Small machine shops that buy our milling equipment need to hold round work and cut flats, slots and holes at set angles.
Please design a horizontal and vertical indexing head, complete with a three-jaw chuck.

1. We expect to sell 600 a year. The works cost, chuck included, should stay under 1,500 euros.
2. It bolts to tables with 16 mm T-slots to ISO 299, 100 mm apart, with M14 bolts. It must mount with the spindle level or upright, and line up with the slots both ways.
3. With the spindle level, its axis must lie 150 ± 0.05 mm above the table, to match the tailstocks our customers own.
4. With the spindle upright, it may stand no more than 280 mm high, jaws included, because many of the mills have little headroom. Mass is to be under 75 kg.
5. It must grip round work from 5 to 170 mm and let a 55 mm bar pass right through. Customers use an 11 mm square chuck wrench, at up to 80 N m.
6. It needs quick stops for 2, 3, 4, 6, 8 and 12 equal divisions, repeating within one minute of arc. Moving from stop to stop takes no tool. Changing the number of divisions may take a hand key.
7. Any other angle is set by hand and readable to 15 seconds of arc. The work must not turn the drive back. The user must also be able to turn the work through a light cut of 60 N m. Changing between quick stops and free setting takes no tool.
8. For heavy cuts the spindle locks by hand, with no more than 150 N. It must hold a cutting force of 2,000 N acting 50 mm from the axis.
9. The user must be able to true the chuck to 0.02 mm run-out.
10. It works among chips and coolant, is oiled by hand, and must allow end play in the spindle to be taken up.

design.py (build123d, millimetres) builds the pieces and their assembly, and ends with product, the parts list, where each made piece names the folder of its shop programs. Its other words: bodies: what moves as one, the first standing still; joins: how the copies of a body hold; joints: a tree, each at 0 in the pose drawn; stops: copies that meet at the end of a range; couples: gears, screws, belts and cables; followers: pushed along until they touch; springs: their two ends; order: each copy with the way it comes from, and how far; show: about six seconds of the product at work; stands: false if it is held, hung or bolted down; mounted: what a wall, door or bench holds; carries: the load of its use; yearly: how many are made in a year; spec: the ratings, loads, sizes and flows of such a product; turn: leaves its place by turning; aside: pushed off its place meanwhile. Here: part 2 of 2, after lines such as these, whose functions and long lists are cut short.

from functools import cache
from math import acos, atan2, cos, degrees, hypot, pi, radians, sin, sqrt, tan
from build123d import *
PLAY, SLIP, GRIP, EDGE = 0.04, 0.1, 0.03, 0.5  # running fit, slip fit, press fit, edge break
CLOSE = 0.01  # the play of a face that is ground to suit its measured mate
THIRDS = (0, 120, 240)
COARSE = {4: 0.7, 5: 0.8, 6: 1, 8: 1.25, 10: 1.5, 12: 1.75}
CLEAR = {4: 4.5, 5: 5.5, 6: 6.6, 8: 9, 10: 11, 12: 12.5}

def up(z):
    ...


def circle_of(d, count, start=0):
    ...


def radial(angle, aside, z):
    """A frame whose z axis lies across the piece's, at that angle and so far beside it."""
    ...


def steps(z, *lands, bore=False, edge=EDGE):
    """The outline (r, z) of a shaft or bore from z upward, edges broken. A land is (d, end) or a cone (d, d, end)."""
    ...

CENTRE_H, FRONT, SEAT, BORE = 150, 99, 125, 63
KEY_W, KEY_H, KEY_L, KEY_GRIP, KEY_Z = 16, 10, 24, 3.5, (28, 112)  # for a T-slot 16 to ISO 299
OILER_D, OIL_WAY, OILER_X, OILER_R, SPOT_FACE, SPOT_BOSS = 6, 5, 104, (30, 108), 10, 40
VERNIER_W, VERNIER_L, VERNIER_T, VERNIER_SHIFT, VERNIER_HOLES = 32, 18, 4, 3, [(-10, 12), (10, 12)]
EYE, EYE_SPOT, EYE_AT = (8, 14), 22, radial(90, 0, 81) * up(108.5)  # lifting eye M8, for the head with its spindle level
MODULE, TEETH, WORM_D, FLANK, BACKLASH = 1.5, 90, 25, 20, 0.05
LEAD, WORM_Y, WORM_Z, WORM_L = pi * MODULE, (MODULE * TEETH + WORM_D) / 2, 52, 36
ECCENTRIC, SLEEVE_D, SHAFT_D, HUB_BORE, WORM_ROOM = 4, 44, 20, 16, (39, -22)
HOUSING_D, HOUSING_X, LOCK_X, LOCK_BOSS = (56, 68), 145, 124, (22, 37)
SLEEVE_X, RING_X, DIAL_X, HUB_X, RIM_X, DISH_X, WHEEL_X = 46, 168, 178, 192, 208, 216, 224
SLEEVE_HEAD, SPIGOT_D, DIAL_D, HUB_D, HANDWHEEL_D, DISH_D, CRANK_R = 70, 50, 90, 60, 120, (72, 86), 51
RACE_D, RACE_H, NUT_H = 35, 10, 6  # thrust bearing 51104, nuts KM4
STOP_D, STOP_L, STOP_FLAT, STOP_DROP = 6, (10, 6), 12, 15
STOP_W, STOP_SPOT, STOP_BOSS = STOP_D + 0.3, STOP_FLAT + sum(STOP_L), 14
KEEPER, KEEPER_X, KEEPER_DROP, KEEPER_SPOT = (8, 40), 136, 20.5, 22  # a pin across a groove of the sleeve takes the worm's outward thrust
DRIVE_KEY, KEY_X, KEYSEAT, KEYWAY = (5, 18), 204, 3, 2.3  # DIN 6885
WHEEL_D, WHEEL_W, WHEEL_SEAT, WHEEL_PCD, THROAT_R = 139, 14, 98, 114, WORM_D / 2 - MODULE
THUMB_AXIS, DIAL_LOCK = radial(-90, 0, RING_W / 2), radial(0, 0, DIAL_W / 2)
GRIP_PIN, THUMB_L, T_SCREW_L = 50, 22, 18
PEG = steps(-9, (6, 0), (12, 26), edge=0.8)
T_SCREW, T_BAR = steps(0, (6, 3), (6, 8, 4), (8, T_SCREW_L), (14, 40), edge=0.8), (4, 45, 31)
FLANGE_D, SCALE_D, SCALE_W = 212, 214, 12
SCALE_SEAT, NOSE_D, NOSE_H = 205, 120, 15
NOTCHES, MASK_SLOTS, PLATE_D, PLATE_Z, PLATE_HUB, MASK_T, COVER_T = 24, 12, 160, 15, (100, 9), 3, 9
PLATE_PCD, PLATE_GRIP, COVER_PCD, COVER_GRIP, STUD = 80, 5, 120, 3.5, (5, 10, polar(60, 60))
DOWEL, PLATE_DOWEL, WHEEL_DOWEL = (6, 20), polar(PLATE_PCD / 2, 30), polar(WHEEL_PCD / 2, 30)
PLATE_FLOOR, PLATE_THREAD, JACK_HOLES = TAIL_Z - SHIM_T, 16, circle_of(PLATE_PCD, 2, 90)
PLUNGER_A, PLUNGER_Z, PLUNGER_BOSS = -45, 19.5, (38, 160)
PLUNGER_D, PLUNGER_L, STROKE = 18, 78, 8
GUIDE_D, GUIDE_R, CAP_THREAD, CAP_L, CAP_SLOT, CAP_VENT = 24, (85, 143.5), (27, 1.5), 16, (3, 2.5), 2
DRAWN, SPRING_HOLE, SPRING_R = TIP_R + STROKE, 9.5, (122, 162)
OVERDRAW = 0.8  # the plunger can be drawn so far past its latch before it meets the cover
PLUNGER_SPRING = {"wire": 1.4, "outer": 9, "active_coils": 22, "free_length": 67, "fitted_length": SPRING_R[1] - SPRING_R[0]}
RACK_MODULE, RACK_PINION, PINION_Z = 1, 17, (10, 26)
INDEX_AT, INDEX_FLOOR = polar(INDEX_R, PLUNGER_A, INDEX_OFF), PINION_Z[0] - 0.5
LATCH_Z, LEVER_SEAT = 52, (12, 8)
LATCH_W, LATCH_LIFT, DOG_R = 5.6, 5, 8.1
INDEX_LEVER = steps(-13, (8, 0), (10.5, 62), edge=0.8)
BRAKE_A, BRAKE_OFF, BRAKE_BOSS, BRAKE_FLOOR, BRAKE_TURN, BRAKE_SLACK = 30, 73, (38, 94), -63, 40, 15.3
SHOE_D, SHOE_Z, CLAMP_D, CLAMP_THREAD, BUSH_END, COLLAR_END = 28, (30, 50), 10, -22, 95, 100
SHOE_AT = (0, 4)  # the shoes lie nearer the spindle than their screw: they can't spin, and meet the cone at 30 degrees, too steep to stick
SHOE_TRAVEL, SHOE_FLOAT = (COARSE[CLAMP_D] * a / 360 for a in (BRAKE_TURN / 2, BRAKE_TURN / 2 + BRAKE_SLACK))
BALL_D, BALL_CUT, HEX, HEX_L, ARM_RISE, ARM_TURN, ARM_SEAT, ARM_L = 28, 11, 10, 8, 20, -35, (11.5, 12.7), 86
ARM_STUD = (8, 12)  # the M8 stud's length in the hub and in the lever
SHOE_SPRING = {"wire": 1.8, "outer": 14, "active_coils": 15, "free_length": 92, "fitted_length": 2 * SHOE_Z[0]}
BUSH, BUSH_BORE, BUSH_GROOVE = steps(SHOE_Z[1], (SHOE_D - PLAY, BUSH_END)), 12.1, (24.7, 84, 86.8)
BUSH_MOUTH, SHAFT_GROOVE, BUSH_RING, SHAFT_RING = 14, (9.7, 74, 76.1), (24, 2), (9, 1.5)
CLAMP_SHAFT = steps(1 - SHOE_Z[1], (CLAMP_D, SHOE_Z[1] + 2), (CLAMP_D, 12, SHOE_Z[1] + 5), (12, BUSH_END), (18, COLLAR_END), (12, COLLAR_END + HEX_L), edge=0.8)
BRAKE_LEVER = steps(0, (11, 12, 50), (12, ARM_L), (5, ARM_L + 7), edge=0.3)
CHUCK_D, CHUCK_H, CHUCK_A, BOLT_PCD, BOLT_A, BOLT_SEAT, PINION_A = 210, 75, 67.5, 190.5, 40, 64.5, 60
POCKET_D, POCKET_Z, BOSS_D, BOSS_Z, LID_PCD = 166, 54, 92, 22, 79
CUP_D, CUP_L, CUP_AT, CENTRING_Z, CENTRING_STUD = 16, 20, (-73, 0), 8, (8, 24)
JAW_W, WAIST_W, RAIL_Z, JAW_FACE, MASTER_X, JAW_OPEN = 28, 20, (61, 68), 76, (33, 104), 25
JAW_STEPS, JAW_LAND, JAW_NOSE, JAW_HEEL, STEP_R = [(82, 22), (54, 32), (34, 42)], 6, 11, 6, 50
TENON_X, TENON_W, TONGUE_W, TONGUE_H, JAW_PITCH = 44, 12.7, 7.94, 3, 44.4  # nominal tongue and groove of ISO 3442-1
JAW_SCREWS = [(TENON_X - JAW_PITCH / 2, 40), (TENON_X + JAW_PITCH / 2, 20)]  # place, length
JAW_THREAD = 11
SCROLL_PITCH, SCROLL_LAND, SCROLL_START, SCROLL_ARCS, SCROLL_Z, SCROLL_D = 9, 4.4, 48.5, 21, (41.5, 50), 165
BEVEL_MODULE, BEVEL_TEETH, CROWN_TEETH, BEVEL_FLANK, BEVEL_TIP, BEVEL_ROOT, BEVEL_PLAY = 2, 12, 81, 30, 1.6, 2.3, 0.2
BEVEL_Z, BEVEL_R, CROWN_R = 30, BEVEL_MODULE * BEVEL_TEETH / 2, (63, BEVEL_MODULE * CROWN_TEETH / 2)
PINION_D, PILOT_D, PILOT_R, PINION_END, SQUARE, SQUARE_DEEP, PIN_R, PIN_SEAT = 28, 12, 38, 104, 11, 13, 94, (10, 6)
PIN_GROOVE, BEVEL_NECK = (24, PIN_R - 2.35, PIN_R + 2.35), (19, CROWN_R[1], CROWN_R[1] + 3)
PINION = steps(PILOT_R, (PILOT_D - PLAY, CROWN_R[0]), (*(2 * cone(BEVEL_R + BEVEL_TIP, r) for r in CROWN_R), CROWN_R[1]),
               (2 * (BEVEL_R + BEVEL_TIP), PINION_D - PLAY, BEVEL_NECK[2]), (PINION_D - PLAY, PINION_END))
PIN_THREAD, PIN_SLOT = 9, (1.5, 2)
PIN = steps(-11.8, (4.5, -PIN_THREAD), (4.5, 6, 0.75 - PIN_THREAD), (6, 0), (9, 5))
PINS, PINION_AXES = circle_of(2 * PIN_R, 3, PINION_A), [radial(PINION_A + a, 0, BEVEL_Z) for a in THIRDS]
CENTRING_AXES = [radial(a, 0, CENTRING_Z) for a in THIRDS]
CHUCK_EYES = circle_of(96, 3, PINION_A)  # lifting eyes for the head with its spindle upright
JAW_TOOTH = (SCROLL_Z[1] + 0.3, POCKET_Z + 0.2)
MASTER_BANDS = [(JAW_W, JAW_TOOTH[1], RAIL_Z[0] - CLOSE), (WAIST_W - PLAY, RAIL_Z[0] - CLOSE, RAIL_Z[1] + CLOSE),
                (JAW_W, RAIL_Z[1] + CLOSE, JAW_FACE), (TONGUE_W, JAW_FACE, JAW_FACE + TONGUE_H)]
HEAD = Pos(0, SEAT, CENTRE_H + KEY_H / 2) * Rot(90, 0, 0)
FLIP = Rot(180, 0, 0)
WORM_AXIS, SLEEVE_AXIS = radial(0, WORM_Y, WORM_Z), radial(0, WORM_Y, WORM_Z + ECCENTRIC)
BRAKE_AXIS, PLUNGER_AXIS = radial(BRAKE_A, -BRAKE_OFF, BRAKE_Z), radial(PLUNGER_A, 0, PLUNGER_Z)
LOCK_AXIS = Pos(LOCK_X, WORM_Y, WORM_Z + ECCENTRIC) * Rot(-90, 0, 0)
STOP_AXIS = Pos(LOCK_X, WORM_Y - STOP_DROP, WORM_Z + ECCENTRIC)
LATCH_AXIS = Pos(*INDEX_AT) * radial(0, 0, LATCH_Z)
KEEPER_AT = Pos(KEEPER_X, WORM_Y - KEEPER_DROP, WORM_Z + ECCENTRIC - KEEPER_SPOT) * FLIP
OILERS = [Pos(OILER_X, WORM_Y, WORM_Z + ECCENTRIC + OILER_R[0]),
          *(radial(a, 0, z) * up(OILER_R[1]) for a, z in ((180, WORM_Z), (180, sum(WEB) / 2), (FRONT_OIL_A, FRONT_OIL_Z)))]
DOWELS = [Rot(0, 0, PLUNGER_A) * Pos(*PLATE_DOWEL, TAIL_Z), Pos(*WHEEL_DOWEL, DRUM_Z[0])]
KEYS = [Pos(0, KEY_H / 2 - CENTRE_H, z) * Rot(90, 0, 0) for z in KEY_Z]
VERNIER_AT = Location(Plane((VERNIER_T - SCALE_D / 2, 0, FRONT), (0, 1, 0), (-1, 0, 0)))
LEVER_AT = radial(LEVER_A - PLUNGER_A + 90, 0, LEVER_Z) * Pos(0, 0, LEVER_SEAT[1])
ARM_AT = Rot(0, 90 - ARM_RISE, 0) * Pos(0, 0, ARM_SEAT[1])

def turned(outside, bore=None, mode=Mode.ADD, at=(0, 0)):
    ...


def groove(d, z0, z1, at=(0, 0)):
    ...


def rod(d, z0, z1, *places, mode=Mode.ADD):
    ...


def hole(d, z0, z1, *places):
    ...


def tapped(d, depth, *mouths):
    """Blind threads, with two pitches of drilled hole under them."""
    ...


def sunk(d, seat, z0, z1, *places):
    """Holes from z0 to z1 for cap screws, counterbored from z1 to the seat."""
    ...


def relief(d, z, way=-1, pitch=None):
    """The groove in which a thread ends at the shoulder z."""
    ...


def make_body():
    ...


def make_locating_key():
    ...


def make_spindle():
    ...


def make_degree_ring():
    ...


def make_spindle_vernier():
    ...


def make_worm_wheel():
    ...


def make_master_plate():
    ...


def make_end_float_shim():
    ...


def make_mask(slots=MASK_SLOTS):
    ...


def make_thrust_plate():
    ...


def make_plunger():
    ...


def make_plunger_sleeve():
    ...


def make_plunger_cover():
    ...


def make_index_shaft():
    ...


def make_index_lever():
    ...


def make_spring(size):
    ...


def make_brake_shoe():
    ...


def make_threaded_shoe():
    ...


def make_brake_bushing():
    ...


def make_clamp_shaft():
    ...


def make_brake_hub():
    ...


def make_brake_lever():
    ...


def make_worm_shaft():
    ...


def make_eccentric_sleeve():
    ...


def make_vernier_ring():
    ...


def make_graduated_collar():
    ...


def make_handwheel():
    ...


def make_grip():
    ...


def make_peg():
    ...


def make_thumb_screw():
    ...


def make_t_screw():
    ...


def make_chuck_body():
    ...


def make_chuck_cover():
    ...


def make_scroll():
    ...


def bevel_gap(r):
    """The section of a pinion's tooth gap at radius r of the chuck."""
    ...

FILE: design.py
def make_chuck_pinion():
    gap = loft([bevel_gap(r) for r in (CROWN_R[0] - 1, CROWN_R[1] + 1)])
    with BuildPart() as part:
        turned(PINION)
        groove(*PIN_GROOVE)
        groove(*BEVEL_NECK)
        with PolarLocations(0, BEVEL_TEETH):
            add(gap, mode=Mode.SUBTRACT)
        hole(SQUARE + 0.5, PINION_END - SQUARE_DEEP - 3, PINION_END)
        with Locations(up(PINION_END)):
            Box(SQUARE, SQUARE, 2 * SQUARE_DEEP, mode=Mode.SUBTRACT)  # for a chuck wrench of 11 square
    return part.part


def make_pinion_pin():
    with BuildPart() as part:
        turned(PIN)
        groove(*relief(6, 0))
        with Locations(up(PIN[-1][1])):
            Box(10, PIN_SLOT[0], 2 * PIN_SLOT[1], mode=Mode.SUBTRACT)
    return part.part


def jaw_teeth(angle):
    """Crescents that fit the scroll's tightest turn outside and its widest inside."""
    half, aside = (SCROLL_PITCH - SCROLL_LAND - 0.15) / 2, SCROLL_PITCH / (2 * pi)
    tight, wide = SCROLL_START - SCROLL_LAND, SCROLL_D / 2 + 2
    with BuildSketch(mode=Mode.PRIVATE) as tooth:
        Rectangle(SCROLL_PITCH, JAW_W)
        with Locations((half - tight, aside)):
            Circle(tight, mode=Mode.INTERSECT)
        with Locations((-half - wide, aside)):
            Circle(wide, mode=Mode.SUBTRACT)
    places = [SCROLL_START + SCROLL_PITCH * (angle / 360 + k + 0.5) for k in range(-3, 7)]
    with BuildSketch(mode=Mode.PRIVATE) as teeth, Locations([(x, 0) for x in places if MASTER_X[0] + 4 < x < MASTER_X[1] - 2.5]):
        add(tooth.sketch)
    return teeth.sketch


def make_master_jaw(angle):
    screws = [(JAW_OPEN + x, 0, JAW_FACE) for x, _ in JAW_SCREWS]
    with BuildPart() as part:
        with BuildSketch(Plane.YZ.offset(MASTER_X[0])):
            for width, z0, z1 in MASTER_BANDS:
                with Locations((0, z0)):
                    Rectangle(width, z1 - z0, align=(Align.CENTER, Align.MIN))
        extrude(amount=MASTER_X[1] - MASTER_X[0])
        with BuildSketch(Plane.XY.offset(JAW_TOOTH[0])):
            add(jaw_teeth(angle))
        extrude(amount=JAW_TOOTH[1] - JAW_TOOTH[0])
        with Locations((JAW_OPEN + TENON_X, 0, JAW_FACE)):
            Box(TENON_W + CLOSE, JAW_W, 2 * TONGUE_H + 1, mode=Mode.SUBTRACT)
        hole(CLEAR[10], 0, TONGUE_H, *screws)
        tapped(10, JAW_THREAD + 3, *screws)
    return part.part


def jaw_step(end):
    """The top jaw's outline, from its nose to the step at that place."""
    length = JAW_STEPS[0][0]
    side = [(0, JAW_LAND / 2), (JAW_NOSE, JAW_W / 2), (length - JAW_HEEL, JAW_W / 2), (length + 1, JAW_W / 2 - JAW_HEEL)]
    with BuildSketch(mode=Mode.PRIVATE) as step:
        Polygon(*[(x, -y) for x, y in side], *side[::-1], align=None)
        with Locations((end - STEP_R, 0)):
            Circle(STEP_R, mode=Mode.INTERSECT)
    return step.sketch


def make_top_jaw():
    with BuildPart() as part:
        for end, height in JAW_STEPS:
            extrude(jaw_step(end), height)
        with Locations((TENON_X, 0)):
            Box(TENON_W, JAW_W, 2 * TONGUE_H)
        Box(CHUCK_D, TONGUE_W + CLOSE, 2 * TONGUE_H + 1, mode=Mode.SUBTRACT)
        for x, length in JAW_SCREWS:
            sunk(10, length - JAW_THREAD, 0, height, (x, 0))
    return part.part


# Bought parts
def socket(across, top, deep):
    with BuildSketch(Plane.XY.offset(top)) as hexagon:
        RegularPolygon(across / 2, 6, major_radius=False)
    extrude(hexagon.sketch, -deep, mode=Mode.SUBTRACT)


def make_cap_screw(d, length):
    head, key = {4: (7, 3), 5: (8.5, 4), 6: (10, 5), 8: (13, 6), 10: (16, 8)}[d]
    with BuildPart() as part:
        turned(steps(-length, (d, 0), (head, d), edge=0.6))
        socket(key, d, 0.55 * d)
    return part.part


def make_sunk_screw(length):
    with BuildPart() as part:
        turned(steps(-length, (6, -3.72), (6, 13.44, 0), edge=0.6))
        socket(4, 0, 2.6)
    return part.part


def make_button_screw():
    with BuildPart() as part:
        turned(steps(-12, (6, 0), (10.5, 0.5), (10.5, 9.5, 1.3), (9.5, 4.8, 3.3), edge=0.1))
        socket(4, 3.3, 2)
    return part.part


def make_set_screw(d, length, dog=0):
    with BuildPart() as part:
        turned(steps(-length, *[(5.5, dog - length)] * bool(dog), (d, 0), edge=0.6))
        socket(d / 2, 0, 0.39 * length)
    return part.part


def make_shoulder_screw():
    with BuildPart() as part:
        turned(steps(-11, (6, 0), (8, GRIP_PIN), (13, GRIP_PIN + 5.5), edge=0.2))
        socket(4, GRIP_PIN + 5.5, 3.3)
    return part.part


def make_dowel(d, length):
    with BuildPart() as part:
        turned(steps(0, (d, length), edge=d / 10))
    return part.part


def make_pull_dowel(d, length):
    with BuildPart() as part:
        turned(steps(-length, (d + CLOSE, 0), edge=d / 10))
        tapped(5, 8)
    return part.part


def make_ring(bore, d, high):
    with BuildPart() as part:
        rod(d, 0, high)
        hole(bore, 0, high)
    return part.part


def make_lock_nut():
    with BuildPart() as part:
        add(make_ring(SHAFT_D, 32, NUT_H))
        with PolarLocations(16, 4):
            Box(4, 4, 2 * NUT_H, mode=Mode.SUBTRACT)
    return part.part


def make_drive_key():
    with BuildPart() as part:
        with BuildSketch(Plane.YZ):
            SlotOverall(DRIVE_KEY[1], DRIVE_KEY[0], rotation=90)
        extrude(amount=DRIVE_KEY[0])
    return part.part


def make_oiler(d, length):
    with BuildPart() as part:
        turned(steps(-length, (d + PLAY, 0), edge=0.2))  # sold oversize, to be driven in
        hole(d / 2, -1, 0)
        with Locations(up(-d / 5)):
            Sphere(d / 5)
    return part.part


def make_o_ring(bore, cord):
    with BuildPart() as part:
        Torus((bore + cord) / 2, cord / 2)
    return part.part


def make_ball_knob():
    with BuildPart() as part:
        with Locations(up(8)):
            Sphere(10)
        split(bisect_by=Plane.XY)
        hole(5, 0, 7.5)
    return part.part


CHUCK_AT = HEAD * up(SEAT) * Rot(0, 0, CHUCK_A)
JAWS = [CHUCK_AT * Rot(0, 0, a) for a in THIRDS]
PLATE_AT, WORM_AT, BRAKE_AT, PLUNGER_AT = HEAD * Rot(0, 0, PLUNGER_A), HEAD * WORM_AXIS, HEAD * BRAKE_AXIS, HEAD * PLUNGER_AXIS
INDEX_SHAFT_AT = HEAD * Pos(*INDEX_AT) * Rot(0, 0, PLUNGER_A - 90)
CLAMP_AT = BRAKE_AT * Rot(0, 0, ARM_TURN)
BALL_AT = CLAMP_AT * up(COLLAR_END + BALL_CUT)
T_SCREW_AT = HEAD * LOCK_AXIS * up((SLEEVE_D - PLAY) / 2)
DIAL_AT = WORM_AT * up(RIM_X) * FLIP
GRIP_AT = WORM_AT * Pos(0, -CRANK_R, WHEEL_X)

if __name__ == "__main__":
    key, top_jaw, pinion, pin = make_locating_key(), make_top_jaw(), make_chuck_pinion(), make_pinion_pin()
    jaw_screws = [[jaw * Pos(JAW_OPEN + x, 0, JAW_FACE + n - JAW_THREAD) * make_cap_screw(10, n) for jaw in JAWS] for x, n in JAW_SCREWS]
    assembly = Compound(children=[
        HEAD * make_body(),  # Body-1
        *[HEAD * place * key for place in KEYS],  # Locating key
        *[HEAD * place * up(KEY_GRIP) * make_cap_screw(6, 12) for place in KEYS],  # Key screw
        *[HEAD * place * make_oiler(OILER_D, OILER_D) for place in OILERS],  # Oil nipple
        HEAD * VERNIER_AT * make_spindle_vernier(),  # Spindle vernier-1
        *[HEAD * VERNIER_AT * Pos(*p, VERNIER_T) * make_cap_screw(4, 10) for p in VERNIER_HOLES],  # Vernier screw
        HEAD * make_spindle(),  # Spindle-1
        HEAD * up(FRONT + SCALE_W + 0.5) * FLIP * make_degree_ring(),  # Degree ring-1
        HEAD * up(WORM_Z) * make_worm_wheel(),  # Worm wheel-1
        *[HEAD * Pos(*p, WORM_Z) * FLIP * make_cap_screw(6, 16) for p in circle_of(WHEEL_PCD, 6)],  # Wheel screw
        *[HEAD * place * up(-DOWEL[1] / 2) * make_dowel(*DOWEL) for place in DOWELS],  # Dowel
        PLATE_AT * up(PLATE_FLOOR) * make_end_float_shim(),  # End-float shim-1
        PLATE_AT * make_master_plate(),  # Master plate-1
        *[PLATE_AT * Pos(*p, PLATE_FLOOR - PLATE_GRIP) * FLIP * make_cap_screw(8, 20) for p in circle_of(PLATE_PCD, 6)],  # Master plate screw
        PLATE_AT * up(PLATE_Z - MASK_T) * make_mask(),  # Mask-1
        PLATE_AT * Pos(*STUD[2], PLATE_Z - MASK_T) * make_dowel(*STUD[:2]),  # Mask stud-1
        PLATE_AT * up(PLATE_Z - MASK_T) * FLIP * make_thrust_plate(),  # Thrust plate-1
        *[PLATE_AT * Pos(*p, PLATE_Z - MASK_T - COVER_GRIP) * FLIP * make_cap_screw(5, 12) for p in circle_of(COVER_PCD, 3)],  # Thrust plate screw
        PLUNGER_AT * make_plunger_sleeve(),  # Plunger sleeve-1
        PLUNGER_AT * up(DRAWN) * make_plunger(),  # Plunger-1
        PLUNGER_AT * up(SPRING_R[0]) * make_spring(PLUNGER_SPRING),  # Plunger spring-1
        PLUNGER_AT * up(PLUNGER_BOSS[1]) * make_plunger_cover(),  # Plunger cover-1
        INDEX_SHAFT_AT * make_index_shaft(),  # Index shaft-1
        INDEX_SHAFT_AT * LEVER_AT * make_index_lever(),  # Index lever-1
        HEAD * LATCH_AXIS * up(DOG_R + 10) * make_set_screw(8, 10, 2),  # Dog point screw-1
        BRAKE_AT * make_threaded_shoe(),  # Threaded shoe-1
        BRAKE_AT * up(-SHOE_Z[0]) * make_spring(SHOE_SPRING),  # Shoe spring-1
        BRAKE_AT * make_brake_shoe(),  # Brake shoe-1
        BRAKE_AT * make_brake_bushing(),  # Brake bushing-1
        BRAKE_AT * Pos(*SHOE_AT, sum(BUSH_GROOVE[1:]) / 2) * make_o_ring(*BUSH_RING),  # O-ring-1
        BRAKE_AT * up(sum(SHAFT_GROOVE[1:]) / 2) * make_o_ring(*SHAFT_RING),  # Shaft O-ring-1
        CLAMP_AT * make_clamp_shaft(),  # Clamp shaft-1
        BALL_AT * make_brake_hub(),  # Brake hub-1
        BALL_AT * up(BALL_CUT - 0.08) * make_sunk_screw(25),  # Hub screw-1
        BALL_AT * ARM_AT * up(ARM_STUD[1]) * make_set_screw(8, sum(ARM_STUD)),  # Lever stud-1
        BALL_AT * ARM_AT * make_brake_lever(),  # Brake lever-1
        BALL_AT * ARM_AT * up(ARM_L) * make_ball_knob(),  # Ball knob-1
        HEAD * SLEEVE_AXIS * make_eccentric_sleeve(),  # Eccentric sleeve-1
        HEAD * KEEPER_AT * make_pull_dowel(*KEEPER),  # Sleeve pin-1
        HEAD * STOP_AXIS * up(STOP_FLAT + STOP_L[0]) * make_set_screw(STOP_D, STOP_L[0]),  # Mesh stop screw-1
        HEAD * STOP_AXIS * up(STOP_SPOT) * make_set_screw(STOP_D, STOP_L[1]),  # Locking screw-1
        T_SCREW_AT * make_t_screw(),  # T-screw-1
        T_SCREW_AT * radial(0, 0, T_BAR[2]) * up(-T_BAR[1] / 2) * make_dowel(*T_BAR[:2]),  # T-bar-1
        WORM_AT * up(RING_X) * make_vernier_ring(),  # Vernier ring-1
        WORM_AT * up(RING_X) * THUMB_AXIS * up((SPIGOT_D - SLIP) / 2) * make_thumb_screw(),  # Thumb screw-1
        WORM_AT * make_worm_shaft(),  # Worm shaft-1
        WORM_AT * up(DIAL_X - RACE_H) * make_ring(SHAFT_D + 1, RACE_D, RACE_H / 2),  # Thrust bearing seat-1
        WORM_AT * up(DIAL_X - RACE_H / 2) * make_ring(SHAFT_D, RACE_D, RACE_H / 2),  # Thrust bearing race-1
        *[WORM_AT * up(DIAL_X + z) * make_lock_nut() for z in (0, NUT_H)],  # End-play nut
        WORM_AT * Pos(HUB_BORE / 2 - KEYSEAT, 0, KEY_X) * make_drive_key(),  # Drive key-1
        WORM_AT * make_handwheel(),  # Handwheel-1
        DIAL_AT * make_graduated_collar(),  # Graduated collar-1
        DIAL_AT * DIAL_LOCK * up((HUB_D - SLIP) / 2 + 12) * make_set_screw(6, 12),  # Collar screw-1
        WORM_AT * up(DISH_X) * make_ring(CLEAR[6], 22, 2),  # Handwheel washer-1
        WORM_AT * up(DISH_X + 2) * make_button_screw(),  # Handwheel screw-1
        WORM_AT * Pos(0, CRANK_R, WHEEL_X) * make_peg(),  # Peg-1
        GRIP_AT * make_grip(),  # Grip-1
        GRIP_AT * make_shoulder_screw(),  # Grip screw-1
        CHUCK_AT * make_chuck_body(),  # Chuck body-1
        CHUCK_AT * Pos(*CUP_AT, CHUCK_H) * make_oiler(CUP_D, CUP_L),  # Oil cup-1
        CHUCK_AT * make_scroll(),  # Scroll-1
        *[CHUCK_AT * axis * pinion for axis in PINION_AXES],  # Chuck pinion
        *[CHUCK_AT * Pos(*p, PIN_SEAT[1]) * FLIP * pin for p in PINS],  # Pinion pin
        CHUCK_AT * make_chuck_cover(),  # Chuck cover-1
        *[CHUCK_AT * Pos(*p, NOSE_H + 1.08) * FLIP * make_sunk_screw(16) for p in circle_of(LID_PCD, 3)],  # Cover screw
        *[CHUCK_AT * axis * up(NOSE_D / 2 - 0.1) * make_dowel(*CENTRING_STUD) for axis in CENTRING_AXES],  # Centring stud
        *[CHUCK_AT * axis * up(NOSE_D / 2 - 0.1 + CENTRING_STUD[1] + 20) * make_set_screw(10, 20) for axis in CENTRING_AXES],  # Centring screw
        *[CHUCK_AT * Pos(*p, BOLT_SEAT) * make_cap_screw(10, 80) for p in circle_of(BOLT_PCD, 3, BOLT_A)],  # Chuck bolt
        JAWS[0] * make_master_jaw(THIRDS[0]),  # Master jaw A-1
        JAWS[1] * make_master_jaw(THIRDS[1]),  # Master jaw B-1
        JAWS[2] * make_master_jaw(THIRDS[2]),  # Master jaw C-1
        *[jaw * Pos(JAW_OPEN, 0, JAW_FACE) * top_jaw for jaw in JAWS],  # Top jaw
        *jaw_screws[0],  # Long jaw screw
        *jaw_screws[1],  # Short jaw screw
    ])


def way(place, length=1):
    return [round(v * length, 6) for v in place.z_axis.direction]


def joint(name, kind, on, moves, place, **more):
    return {"name": name, "type": kind, "on": on, "moves": moves, "at": place.position, "axis": way(place), **more}


def copies(name, count=3):
    return [f"{name}-{k + 1}" for k in range(count)]


def ones(names):
    return [name + "-1" for name in names.split(", ")]


def put(what, place, travel):
    """A step of assembly along the z axis of a place; a negative travel comes from its other end."""
    return {"put": what if isinstance(what, list) else ones(what), "from": way(place, 1 if travel > 0 else -1), "travel": abs(travel)}


def thread(d, z0, z1, place=Pos(), male=True, pitch=None):
    return {"male": male, "d": d, "pitch": pitch or COARSE[d], "from": (place * up(z0)).position, "to": (place * up(z1)).position}


IRON, C45, FREE = "cast iron", "steel C45", "free-cutting steel 11SMnPb30"
ALLOY, CASE, NITRIDING = "alloy steel 42CrMo4", "case-hardening steel 16MnCr5", "nitriding steel 31CrMoV9"
STEEL, BLACK, CHROME, SATIN = "ground steel", "blackened steel", "chrome", "satin chrome"
MADE = {
    "Body": (IRON, "#c9d2d8 paint", thread(8, SLEEVE_D / 2, LOCK_BOSS[1], LOCK_AXIS, False), thread(EYE[0], -EYE[1], 0, EYE_AT, False),
             thread(CAP_THREAD[0], PLUNGER_BOSS[1] - CAP_L - 3, PLUNGER_BOSS[1], PLUNGER_AXIS, False, CAP_THREAD[1])),
    "Locating key": (C45, BLACK), "Spindle vernier": (C45, SATIN), "Spindle": (ALLOY, STEEL), "Degree ring": (C45, SATIN),
    "Worm wheel": ("bronze CuAl10", "bronze"), "Master plate": (NITRIDING, STEEL), "Mask": ("steel DC01", BLACK), "Thrust plate": (C45, BLACK),
    "End-float shim": ("steel DC01", STEEL), "Plunger sleeve": (CASE, STEEL), "Plunger": (CASE, STEEL), "Plunger spring": ("spring steel", "steel"),
    "Plunger cover": (FREE, BLACK, thread(CAP_THREAD[0], -CAP_L, 0, pitch=CAP_THREAD[1])),
    "Index shaft": (C45, STEEL, thread(8, -17, 0, LEVER_AT, False)), "Index lever": (ALLOY, CHROME, thread(8, INDEX_LEVER[0][1], 0)),
    "Threaded shoe": (IRON, "iron", thread(CLAMP_D, -SHOE_Z[1], -SHOE_Z[0], male=False)), "Brake shoe": (IRON, "iron"),
    "Shoe spring": ("spring steel", "steel"), "Brake bushing": (CASE, BLACK), "Clamp shaft": (C45, BLACK, thread(CLAMP_D, CLAMP_SHAFT[0][1], CLAMP_THREAD)),
    "Brake hub": (FREE, CHROME), "Brake lever": (ALLOY, BLACK, thread(5, ARM_L, BRAKE_LEVER[-1][1])),
    "Eccentric sleeve": (C45, BLACK), "T-screw": (FREE, BLACK, thread(8, 3, T_SCREW_L)),
    "Vernier ring": (FREE, SATIN, thread(5, SPIGOT_D / 2, DIAL_D / 2, THUMB_AXIS, False)), "Thumb screw": (FREE, BLACK, thread(5, 3, THUMB_L)),
    "Worm shaft": (NITRIDING, STEEL), "Graduated collar": (FREE, SATIN), "Grip": (FREE, CHROME),
    "Handwheel": (IRON, CHROME, thread(6, RIM_X, WHEEL_X, Pos(0, CRANK_R), False)), "Peg": (FREE, CHROME, thread(6, PEG[0][1], 0)),
    "Chuck body": (C45, STEEL, *[thread(6, PIN_SEAT[1], BEVEL_Z - PINION_D / 2, Pos(*p), False) for p in PINS],
                   *[thread(EYE[0], CHUCK_H - EYE[1], CHUCK_H, Pos(*p), False) for p in CHUCK_EYES]),
    "Scroll": (NITRIDING, STEEL), "Chuck pinion": (NITRIDING, BLACK), "Pinion pin": (C45, BLACK, thread(6, -PIN_THREAD, 0)),
    "Chuck cover": (IRON, "iron"), "Top jaw": (CASE, STEEL), **{f"Master jaw {c}": (NITRIDING, STEEL) for c in "ABC"}}
SCREWS = {
    "Key screw": "ISO4762 M6x12", "Vernier screw": "ISO4762 M4x10", "Wheel screw": "ISO4762 M6x16", "Master plate screw": "ISO4762 M8x20",
    "Thrust plate screw": "ISO4762 M5x12", "Hub screw": "ISO10642 M6x25", "Mesh stop screw": "ISO4026 M6x10", "Locking screw": "ISO4026 M6x6",
    "Collar screw": "ISO4026 M6x12", "Handwheel screw": "ISO7380 M6x12", "Cover screw": "ISO10642 M6x16", "Centring screw": "ISO4026 M10x20",
    "Chuck bolt": "ISO4762 M10x80", "Long jaw screw": "ISO4762 M10x40", "Short jaw screw": "ISO4762 M10x20",
    "Lever stud": "ISO4026 M8x20", "Dowel": "ISO2338 6x20", "Mask stud": "ISO2338 5x10", "T-bar": "ISO2338 4x45", "Centring stud": "ISO2338 8x24"}
PIECES = {
    **{name: {"folder": name.lower().replace(" ", "_").replace("-", "_"), "material": material, "finish": finish, "threads": threads}
       for name, (material, finish, *threads) in MADE.items()},
    **{name: {"bought": size, "finish": BLACK} for name, size in SCREWS.items()},
    "Dog point screw": {"bought": "dog point set screw ISO 4028 M8x10, with locking patch", "material": "steel", "finish": BLACK,
                        "threads": [thread(8, -8, 0)]},
    "Sleeve pin": {"bought": "hardened pull dowel ISO 8735 8 m6 x 40", "material": "steel"},
    "Grip screw": {"bought": "shoulder screw ISO 7379 8x50 M6", "material": "steel", "finish": BLACK, "threads": [thread(6, -11, 0)]},
    "End-play nut": {"bought": "lock nut KM4 M20x1", "material": "steel", "threads": [thread(SHAFT_D, 0, NUT_H, male=False, pitch=1)]},
    "Ball knob": {"bought": "ball knob DIN 319 E 20 M5, with steel bush", "material": "bakelite", "finish": "black plastic",
                  "threads": [thread(5, 0, 7.5, male=False)]},
    "Thrust bearing seat": {"bought": "thrust ball bearing 51104, 20 x 35 x 10", "material": "steel"},
    "Thrust bearing race": {"bought": "thrust ball bearing 51104, 20 x 35 x 10", "material": "steel"},
    "Drive key": {"bought": "parallel key DIN 6885 A 5x5x18", "material": "steel"},
    "Handwheel washer": {"bought": "large washer ISO 7094 6.6 x 22 x 2", "material": "steel", "finish": BLACK},
    "Oil nipple": {"bought": "press-in ball oiler 6 x 6", "material": "steel", "finish": "zinc steel"},
    "Oil cup": {"bought": "press-in ball oiler 16 x 20", "material": "steel", "finish": BLACK},
    "O-ring": {"bought": "ORING 24x2"}, "Shaft O-ring": {"bought": "ORING 9x1.5"}}
PIECES["Handwheel"]["inside"] = "black paint"

RACK_RATIO = radians(RACK_MODULE * RACK_PINION / 2)  # mm of plunger for a degree of lever
INDEX_TURN, OVERTURN = STROKE / RACK_RATIO, OVERDRAW / RACK_RATIO
BEVEL_RATIO = -BEVEL_TEETH / CROWN_TEETH
JAW_RATIO = -SCROLL_PITCH / 360
JAW_RANGE = [JAW_LAND / 2 / sqrt(3) - JAW_OPEN, 20]  # grips 3.5 to 90, and to 198 with the top jaws reversed
WRENCH_RANGE = [travel / JAW_RATIO / BEVEL_RATIO for travel in JAW_RANGE]
STOP_EDGE = (STOP_DROP - STOP_D / 2, STOP_FLAT + 0.6)  # the edge of the stop screw that the sleeve's flat meets when the worm is out
THROW = degrees(atan2(*STOP_EDGE) + acos(STOP_FLAT / hypot(*STOP_EDGE)))
MASTERS = [f"Master jaw {c}-1" for c in "ABC"]
OUTWARD = [jaw * radial(0, 0, JAW_FACE) for jaw in JAWS]

product = {
    "name": "Horizontal and vertical indexing head with three-jaw chuck",
    "yearly": 600,
    "pieces": PIECES,
    "bodies": {
        "frame": ["Body-1"],
        # One mask of the set is fitted, and the chuck stands as centred by its three screws
        "spindle": ones("Spindle, Degree ring, Worm wheel, End-float shim, Master plate, Mask, Mask stud, Thrust plate, Chuck body, Chuck cover, Oil cup")
        + copies("Wheel screw", 6) + copies("Master plate screw", 6) + copies("Thrust plate screw") + copies("Pinion pin")
        + copies("Cover screw") + copies("Centring stud") + copies("Centring screw") + copies("Chuck bolt") + copies("Dowel", 2),
        # Vernier ring and graduated collar turn all round for zeroing once their screws are slack; both stand locked here
        "sleeve": ones("Eccentric sleeve, Vernier ring, Thumb screw, Thrust bearing seat"),
        "worm": ones("Worm shaft, Thrust bearing race, Drive key, Handwheel, Graduated collar, Collar screw, Handwheel washer, Handwheel screw, Peg, Grip screw")
        + copies("End-play nut", 2),
        "grip": ones("Grip"), "sleeve lock": ones("T-screw, T-bar"),
        "index lever": ones("Index shaft, Index lever"), "plunger": ones("Plunger"),
        "near shoe": ones("Brake shoe"), "bushing": ones("Brake bushing, O-ring"), "far shoe": ones("Threaded shoe"),
        "brake lever": ones("Clamp shaft, Shaft O-ring, Brake hub, Hub screw, Lever stud, Brake lever, Ball knob"), "scroll": ones("Scroll"),
        **{f"pinion {k}": [f"Chuck pinion-{k}"] for k in (1, 2, 3)},
        **{f"jaw {k}": [MASTERS[k - 1], f"Top jaw-{k}", f"Long jaw screw-{k}", f"Short jaw screw-{k}"] for k in (1, 2, 3)}},
    # The degree ring is heated and shrunk on, with a long line at the master plate's dowel, rather than pressed
    "joins": [["Plunger sleeve-1", "Body-1", "press"], ["Degree ring-1", "Spindle-1", "press"], ["Mask stud-1", "Mask-1", "press"],
              ["T-bar-1", "T-screw-1", "press"], ["Oil cup-1", "Chuck body-1", "press"],
              *[[c, "Body-1", "press"] for c in copies("Oil nipple", 4) + ones("Sleeve pin")],
              *[[c, "Spindle-1", "press"] for c in copies("Dowel", 2) + ones("Worm wheel")]],
    "joints": [
        joint("spindle", "hinge", "frame", "spindle", HEAD * up(FRONT)),
        joint("sleeve lock", "screw", "frame", "sleeve lock", T_SCREW_AT, pitch=COARSE[8], range=[0, 3600], comes_out=True),
        joint("throw-out", "hinge", "frame", "sleeve", HEAD * SLEEVE_AXIS * up(LOCK_X), range=[0, THROW], after={"sleeve lock": 180},
              holds_by=ones("T-screw, Eccentric sleeve")),
        joint("handwheel", "hinge", "sleeve", "worm", WORM_AT * up(LOCK_X)),
        joint("grip", "hinge", "worm", "grip", GRIP_AT),
        joint("index", "turn-slide", "frame", "index lever", INDEX_SHAFT_AT * up(LATCH_Z), range={"slide": [0, LATCH_LIFT], "turn": [-INDEX_TURN, OVERTURN]},
              after={"index.slide": LATCH_LIFT}, holds_by=ones("Dog point screw, Index shaft")),
        joint("plunger", "slide", "frame", "plunger", PLUNGER_AT * up(GUIDE_R[1]), range=[-STROKE, OVERDRAW]),
        # Only the lever is worked: shaft and shoes float until both shoes bear, and the range of bushing and near shoe is a bound, not a stroke
        joint("shoe float", "slide", "frame", "far shoe", BRAKE_AT, range=[-SHOE_FLOAT, SHOE_TRAVEL], after={"brake": BRAKE_SLACK}),
        joint("brake", "screw", "far shoe", "brake lever", BRAKE_AT, pitch=COARSE[CLAMP_D], range=[-BRAKE_TURN, BRAKE_SLACK],
              after={"shoe float": SHOE_TRAVEL}),
        *[joint(name, "slide", "frame", name, BRAKE_AT, range=[-1, 1]) for name in ("bushing", "near shoe")],
        joint("scroll", "hinge", "spindle", "scroll", CHUCK_AT * up(SCROLL_Z[1])),
        # Any pinion takes the wrench; the range is the gripping range, past which the jaws wind right out
        joint("pinion 1", "hinge", "spindle", "pinion 1", CHUCK_AT * PINION_AXES[0] * up(PIN_R), range=WRENCH_RANGE),
        *[joint(f"pinion {k}", "hinge", "spindle", f"pinion {k}", CHUCK_AT * PINION_AXES[k - 1] * up(PIN_R)) for k in (2, 3)],
        *[joint(f"jaw {k}", "slide", "spindle", f"jaw {k}", OUTWARD[k - 1], range=JAW_RANGE, comes_out=True) for k in (1, 2, 3)]],
    "stops": [
        *[{"joint": "throw-out", "at": a, "between": ones("Eccentric sleeve, Mesh stop screw")} for a in (0, THROW)],
        *[{"joint": "index.slide", "at": z, "between": ones("Index shaft, Dog point screw")} for z in (0, LATCH_LIFT)],
        {"joint": "index.turn", "at": OVERTURN, "between": ones("Plunger, Plunger cover")},
        {"joint": "index.turn", "at": -INDEX_TURN, "between": ones("Plunger, Master plate")},
        {"joint": "shoe float", "at": -SHOE_FLOAT, "between": ones("Brake shoe, Spindle")},
        {"joint": "shoe float", "at": SHOE_TRAVEL, "between": ones("Threaded shoe, Spindle")},
        {"joint": "brake", "at": -BRAKE_TURN, "between": ones("Brake shoe, Spindle")},
        {"joint": "brake", "at": BRAKE_SLACK, "between": ones("Brake lever, Body")},
        {"joint": "pinion 1", "at": WRENCH_RANGE[0], "between": copies("Top jaw", 2)}],
    "couples": [
        # The worm drives only with the throw-out at 0; swung out, it leaves the spindle free to be turned by hand
        {"follows": "spindle", "drive": "handwheel", "ratio": 1 / TEETH, "between": ones("Worm wheel, Worm shaft")},
        {"follows": "plunger", "drive": "index.turn", "ratio": RACK_RATIO, "between": ones("Plunger, Index shaft")},
        {"follows": "scroll", "drive": "pinion 1", "ratio": BEVEL_RATIO, "between": ones("Scroll, Chuck pinion")},
        *[{"follows": f"pinion {k}", "drive": "scroll", "ratio": 1 / BEVEL_RATIO, "between": [f"Chuck pinion-{k}", "Scroll-1"]} for k in (2, 3)],
        *[{"follows": f"jaw {k}", "drive": "scroll", "ratio": JAW_RATIO, "between": [MASTERS[k - 1], "Scroll-1"]} for k in (1, 2, 3)]],
    "followers": [{"joint": "bushing", "between": ones("Brake bushing, Clamp shaft"), "toward": 1},
                  {"joint": "near shoe", "between": ones("Brake shoe, Brake bushing"), "toward": 1}],
    "springs": [
        {"copy": "Plunger spring-1", "from": ["plunger", (PLUNGER_AT * up(SPRING_R[0])).position], "to": ["frame", (PLUNGER_AT * up(SPRING_R[1])).position]},
        {"copy": "Shoe spring-1", "from": ["far shoe", (BRAKE_AT * up(-SHOE_Z[0])).position], "to": ["near shoe", (BRAKE_AT * up(SHOE_Z[0])).position]}],
    "order": [
        {"put": ["Body-1"]}, put("Plunger sleeve", PLUNGER_AT, 90), *[put([c], HEAD * p, 20) for c, p in zip(copies("Oil nipple", 4), OILERS)],
        put("Threaded shoe", BRAKE_AT, 150),
        {"group": "spindle", "steps": [{"put": ["Spindle-1"]}, put("Degree ring", HEAD, -100), put(copies("Dowel", 2), HEAD, -50),
                                       put("Worm wheel", HEAD, -50), put(copies("Wheel screw", 6), HEAD, -50)]},
        {**put(["@spindle"], HEAD, 150), "aside": {"Threaded shoe-1": way(BRAKE_AT, BRAKE_FLOOR + SHOE_Z[1] + 1)}},
        put("End-float shim", HEAD, -65), put("Master plate", HEAD, -65), put(copies("Master plate screw", 6), HEAD, -75),
        put("Shoe spring", BRAKE_AT, 135), put("Brake shoe", BRAKE_AT, 100),
        {"group": "bushing", "steps": [{"put": ["Brake bushing-1"]}, put("O-ring", BRAKE_AT, 20)]}, put(["@bushing"], BRAKE_AT, 70),
        {"group": "clamp", "steps": [{"put": ["Clamp shaft-1"]}, put("Shaft O-ring", BRAKE_AT, -135)]},
        put(["@clamp"], BRAKE_AT, 160), put("Brake hub", BRAKE_AT, 20), put("Hub screw", BRAKE_AT, 35),
        *[put(name, BALL_AT * ARM_AT, 20) for name in ("Lever stud", "Brake lever", "Ball knob")],
        put("Plunger", PLUNGER_AT, 90), put("Index shaft", HEAD, 100), put("Dog point screw", HEAD * LATCH_AXIS, 20),
        put("Plunger spring", PLUNGER_AT, 45), put("Plunger cover", PLUNGER_AT, 25), put("Index lever", INDEX_SHAFT_AT * LEVER_AT, 25),
        {"group": "worm", "steps": [{"put": ["Eccentric sleeve-1"]}, put("Worm shaft", WORM_AT, -180), put("Thrust bearing seat, Thrust bearing race", WORM_AT, 60),
                                    *[put([c], WORM_AT, 50) for c in copies("End-play nut", 2)], put("Drive key", WORM_AT * radial(0, 0, 0), 20)]},
        {**put(["@worm"], WORM_AT, 180), "turn": {"at": (HEAD * SLEEVE_AXIS).position, "axis": way(WORM_AT), "angle": THROW}},
        put("Sleeve pin", HEAD, -50), put("Mesh stop screw", HEAD, 30), put("Locking screw", HEAD, 30),
        {"group": "lock", "steps": [{"put": ["T-screw-1"]}, put("T-bar", WORM_AT, 40)]}, put(["@lock"], T_SCREW_AT, 30),
        put("Vernier ring", WORM_AT, 60), put("Thumb screw", WORM_AT * THUMB_AXIS, 25),
        {"group": "handwheel", "steps": [{"put": ["Handwheel-1"]}, put("Graduated collar", WORM_AT, -40), put("Collar screw", DIAL_AT * DIAL_LOCK, 25),
                                         put("Peg", WORM_AT, 20), put("Grip", WORM_AT, 20), put("Grip screw", WORM_AT, 85)]},
        put(["@handwheel"], WORM_AT, 50), put("Handwheel washer", WORM_AT, 20), put("Handwheel screw", WORM_AT, 30),
        {"group": "mask", "steps": [{"put": ["Mask-1"]}, put("Mask stud", HEAD, 15)]}, put(["@mask"], HEAD, -55),
        put("Thrust plate", HEAD, -55), put(copies("Thrust plate screw"), HEAD, -60),
        put("Spindle vernier", HEAD * VERNIER_AT, 20), put(copies("Vernier screw", 2), HEAD * VERNIER_AT, 20),
        {"group": "chuck", "steps": [
            {"put": ["Chuck body-1"]}, put("Oil cup", HEAD, 20), put("Scroll", HEAD, -70),
            *[put([c], CHUCK_AT * axis, 80) for c, axis in zip(copies("Chuck pinion"), PINION_AXES)],
            put(copies("Pinion pin"), HEAD, -30), put("Chuck cover", HEAD, -50), put(copies("Cover screw"), HEAD, -40),
            # The master jaws are wound in by the scroll, one after the other, not pushed in
            *[put([c], axis, 80) for c, axis in zip(MASTERS, OUTWARD)],
            put(copies("Top jaw"), HEAD, 20), put(copies("Long jaw screw") + copies("Short jaw screw"), HEAD, 70)]},
        put(["@chuck"], HEAD, 60), put(copies("Chuck bolt"), HEAD, 100),
        *[put([c], CHUCK_AT * axis, 55) for name in ("Centring stud", "Centring screw") for c, axis in zip(copies(name), CENTRING_AXES)],
        put(copies("Locating key", 2), HEAD * KEYS[0], 15), put(copies("Key screw", 2), HEAD * KEYS[0], 30)],
    "show": [
        {"move": {"pinion 1": -3600}, "seconds": 1.5}, {"move": {"handwheel": 360 * TEETH / MASK_SLOTS}, "seconds": 3, "steady": True},
        {"move": {"index.slide": LATCH_LIFT}, "seconds": 0.3}, {"move": {"index.turn": -INDEX_TURN}, "seconds": 0.7},
        {"move": {"shoe float": SHOE_TRAVEL, "brake": -BRAKE_TURN}, "seconds": 0.8}],
    "carries": [{"on": ["Chuck body-1"], "newtons": 500}],
    "stands": False, "mounted": ["Body-1"],
    "spec": {
        "mates": [["Locating key-1", "tenon 16"], ["Body-1", "bolt slot 18"], ["Chuck pinion-1", "square 11"],
                  ["Worm shaft-1", "keyed shaft 16", (WORM_AT * up(HUB_X)).position, way(WORM_AT)], ["Handwheel-1", "keyed hub 16"]],
        # The spindle's travel is for one turn of the handwheel
        "work": [{"drive": "handwheel", "by": "hand", "out": "spindle", "travel": 360 / TEETH},
                 {"drive": "index.turn", "by": "hand", "out": "plunger", "travel": STROKE + OVERDRAW}],
        "loads": [{"on": "Chuck body-1", "newtons": 2000, "way": [1, 0, 0]}, {"joint": "brake", "newtons": 120},
                  {"joint": "pinion 1", "newton_metres": 80}],
        "grams": 68000}}
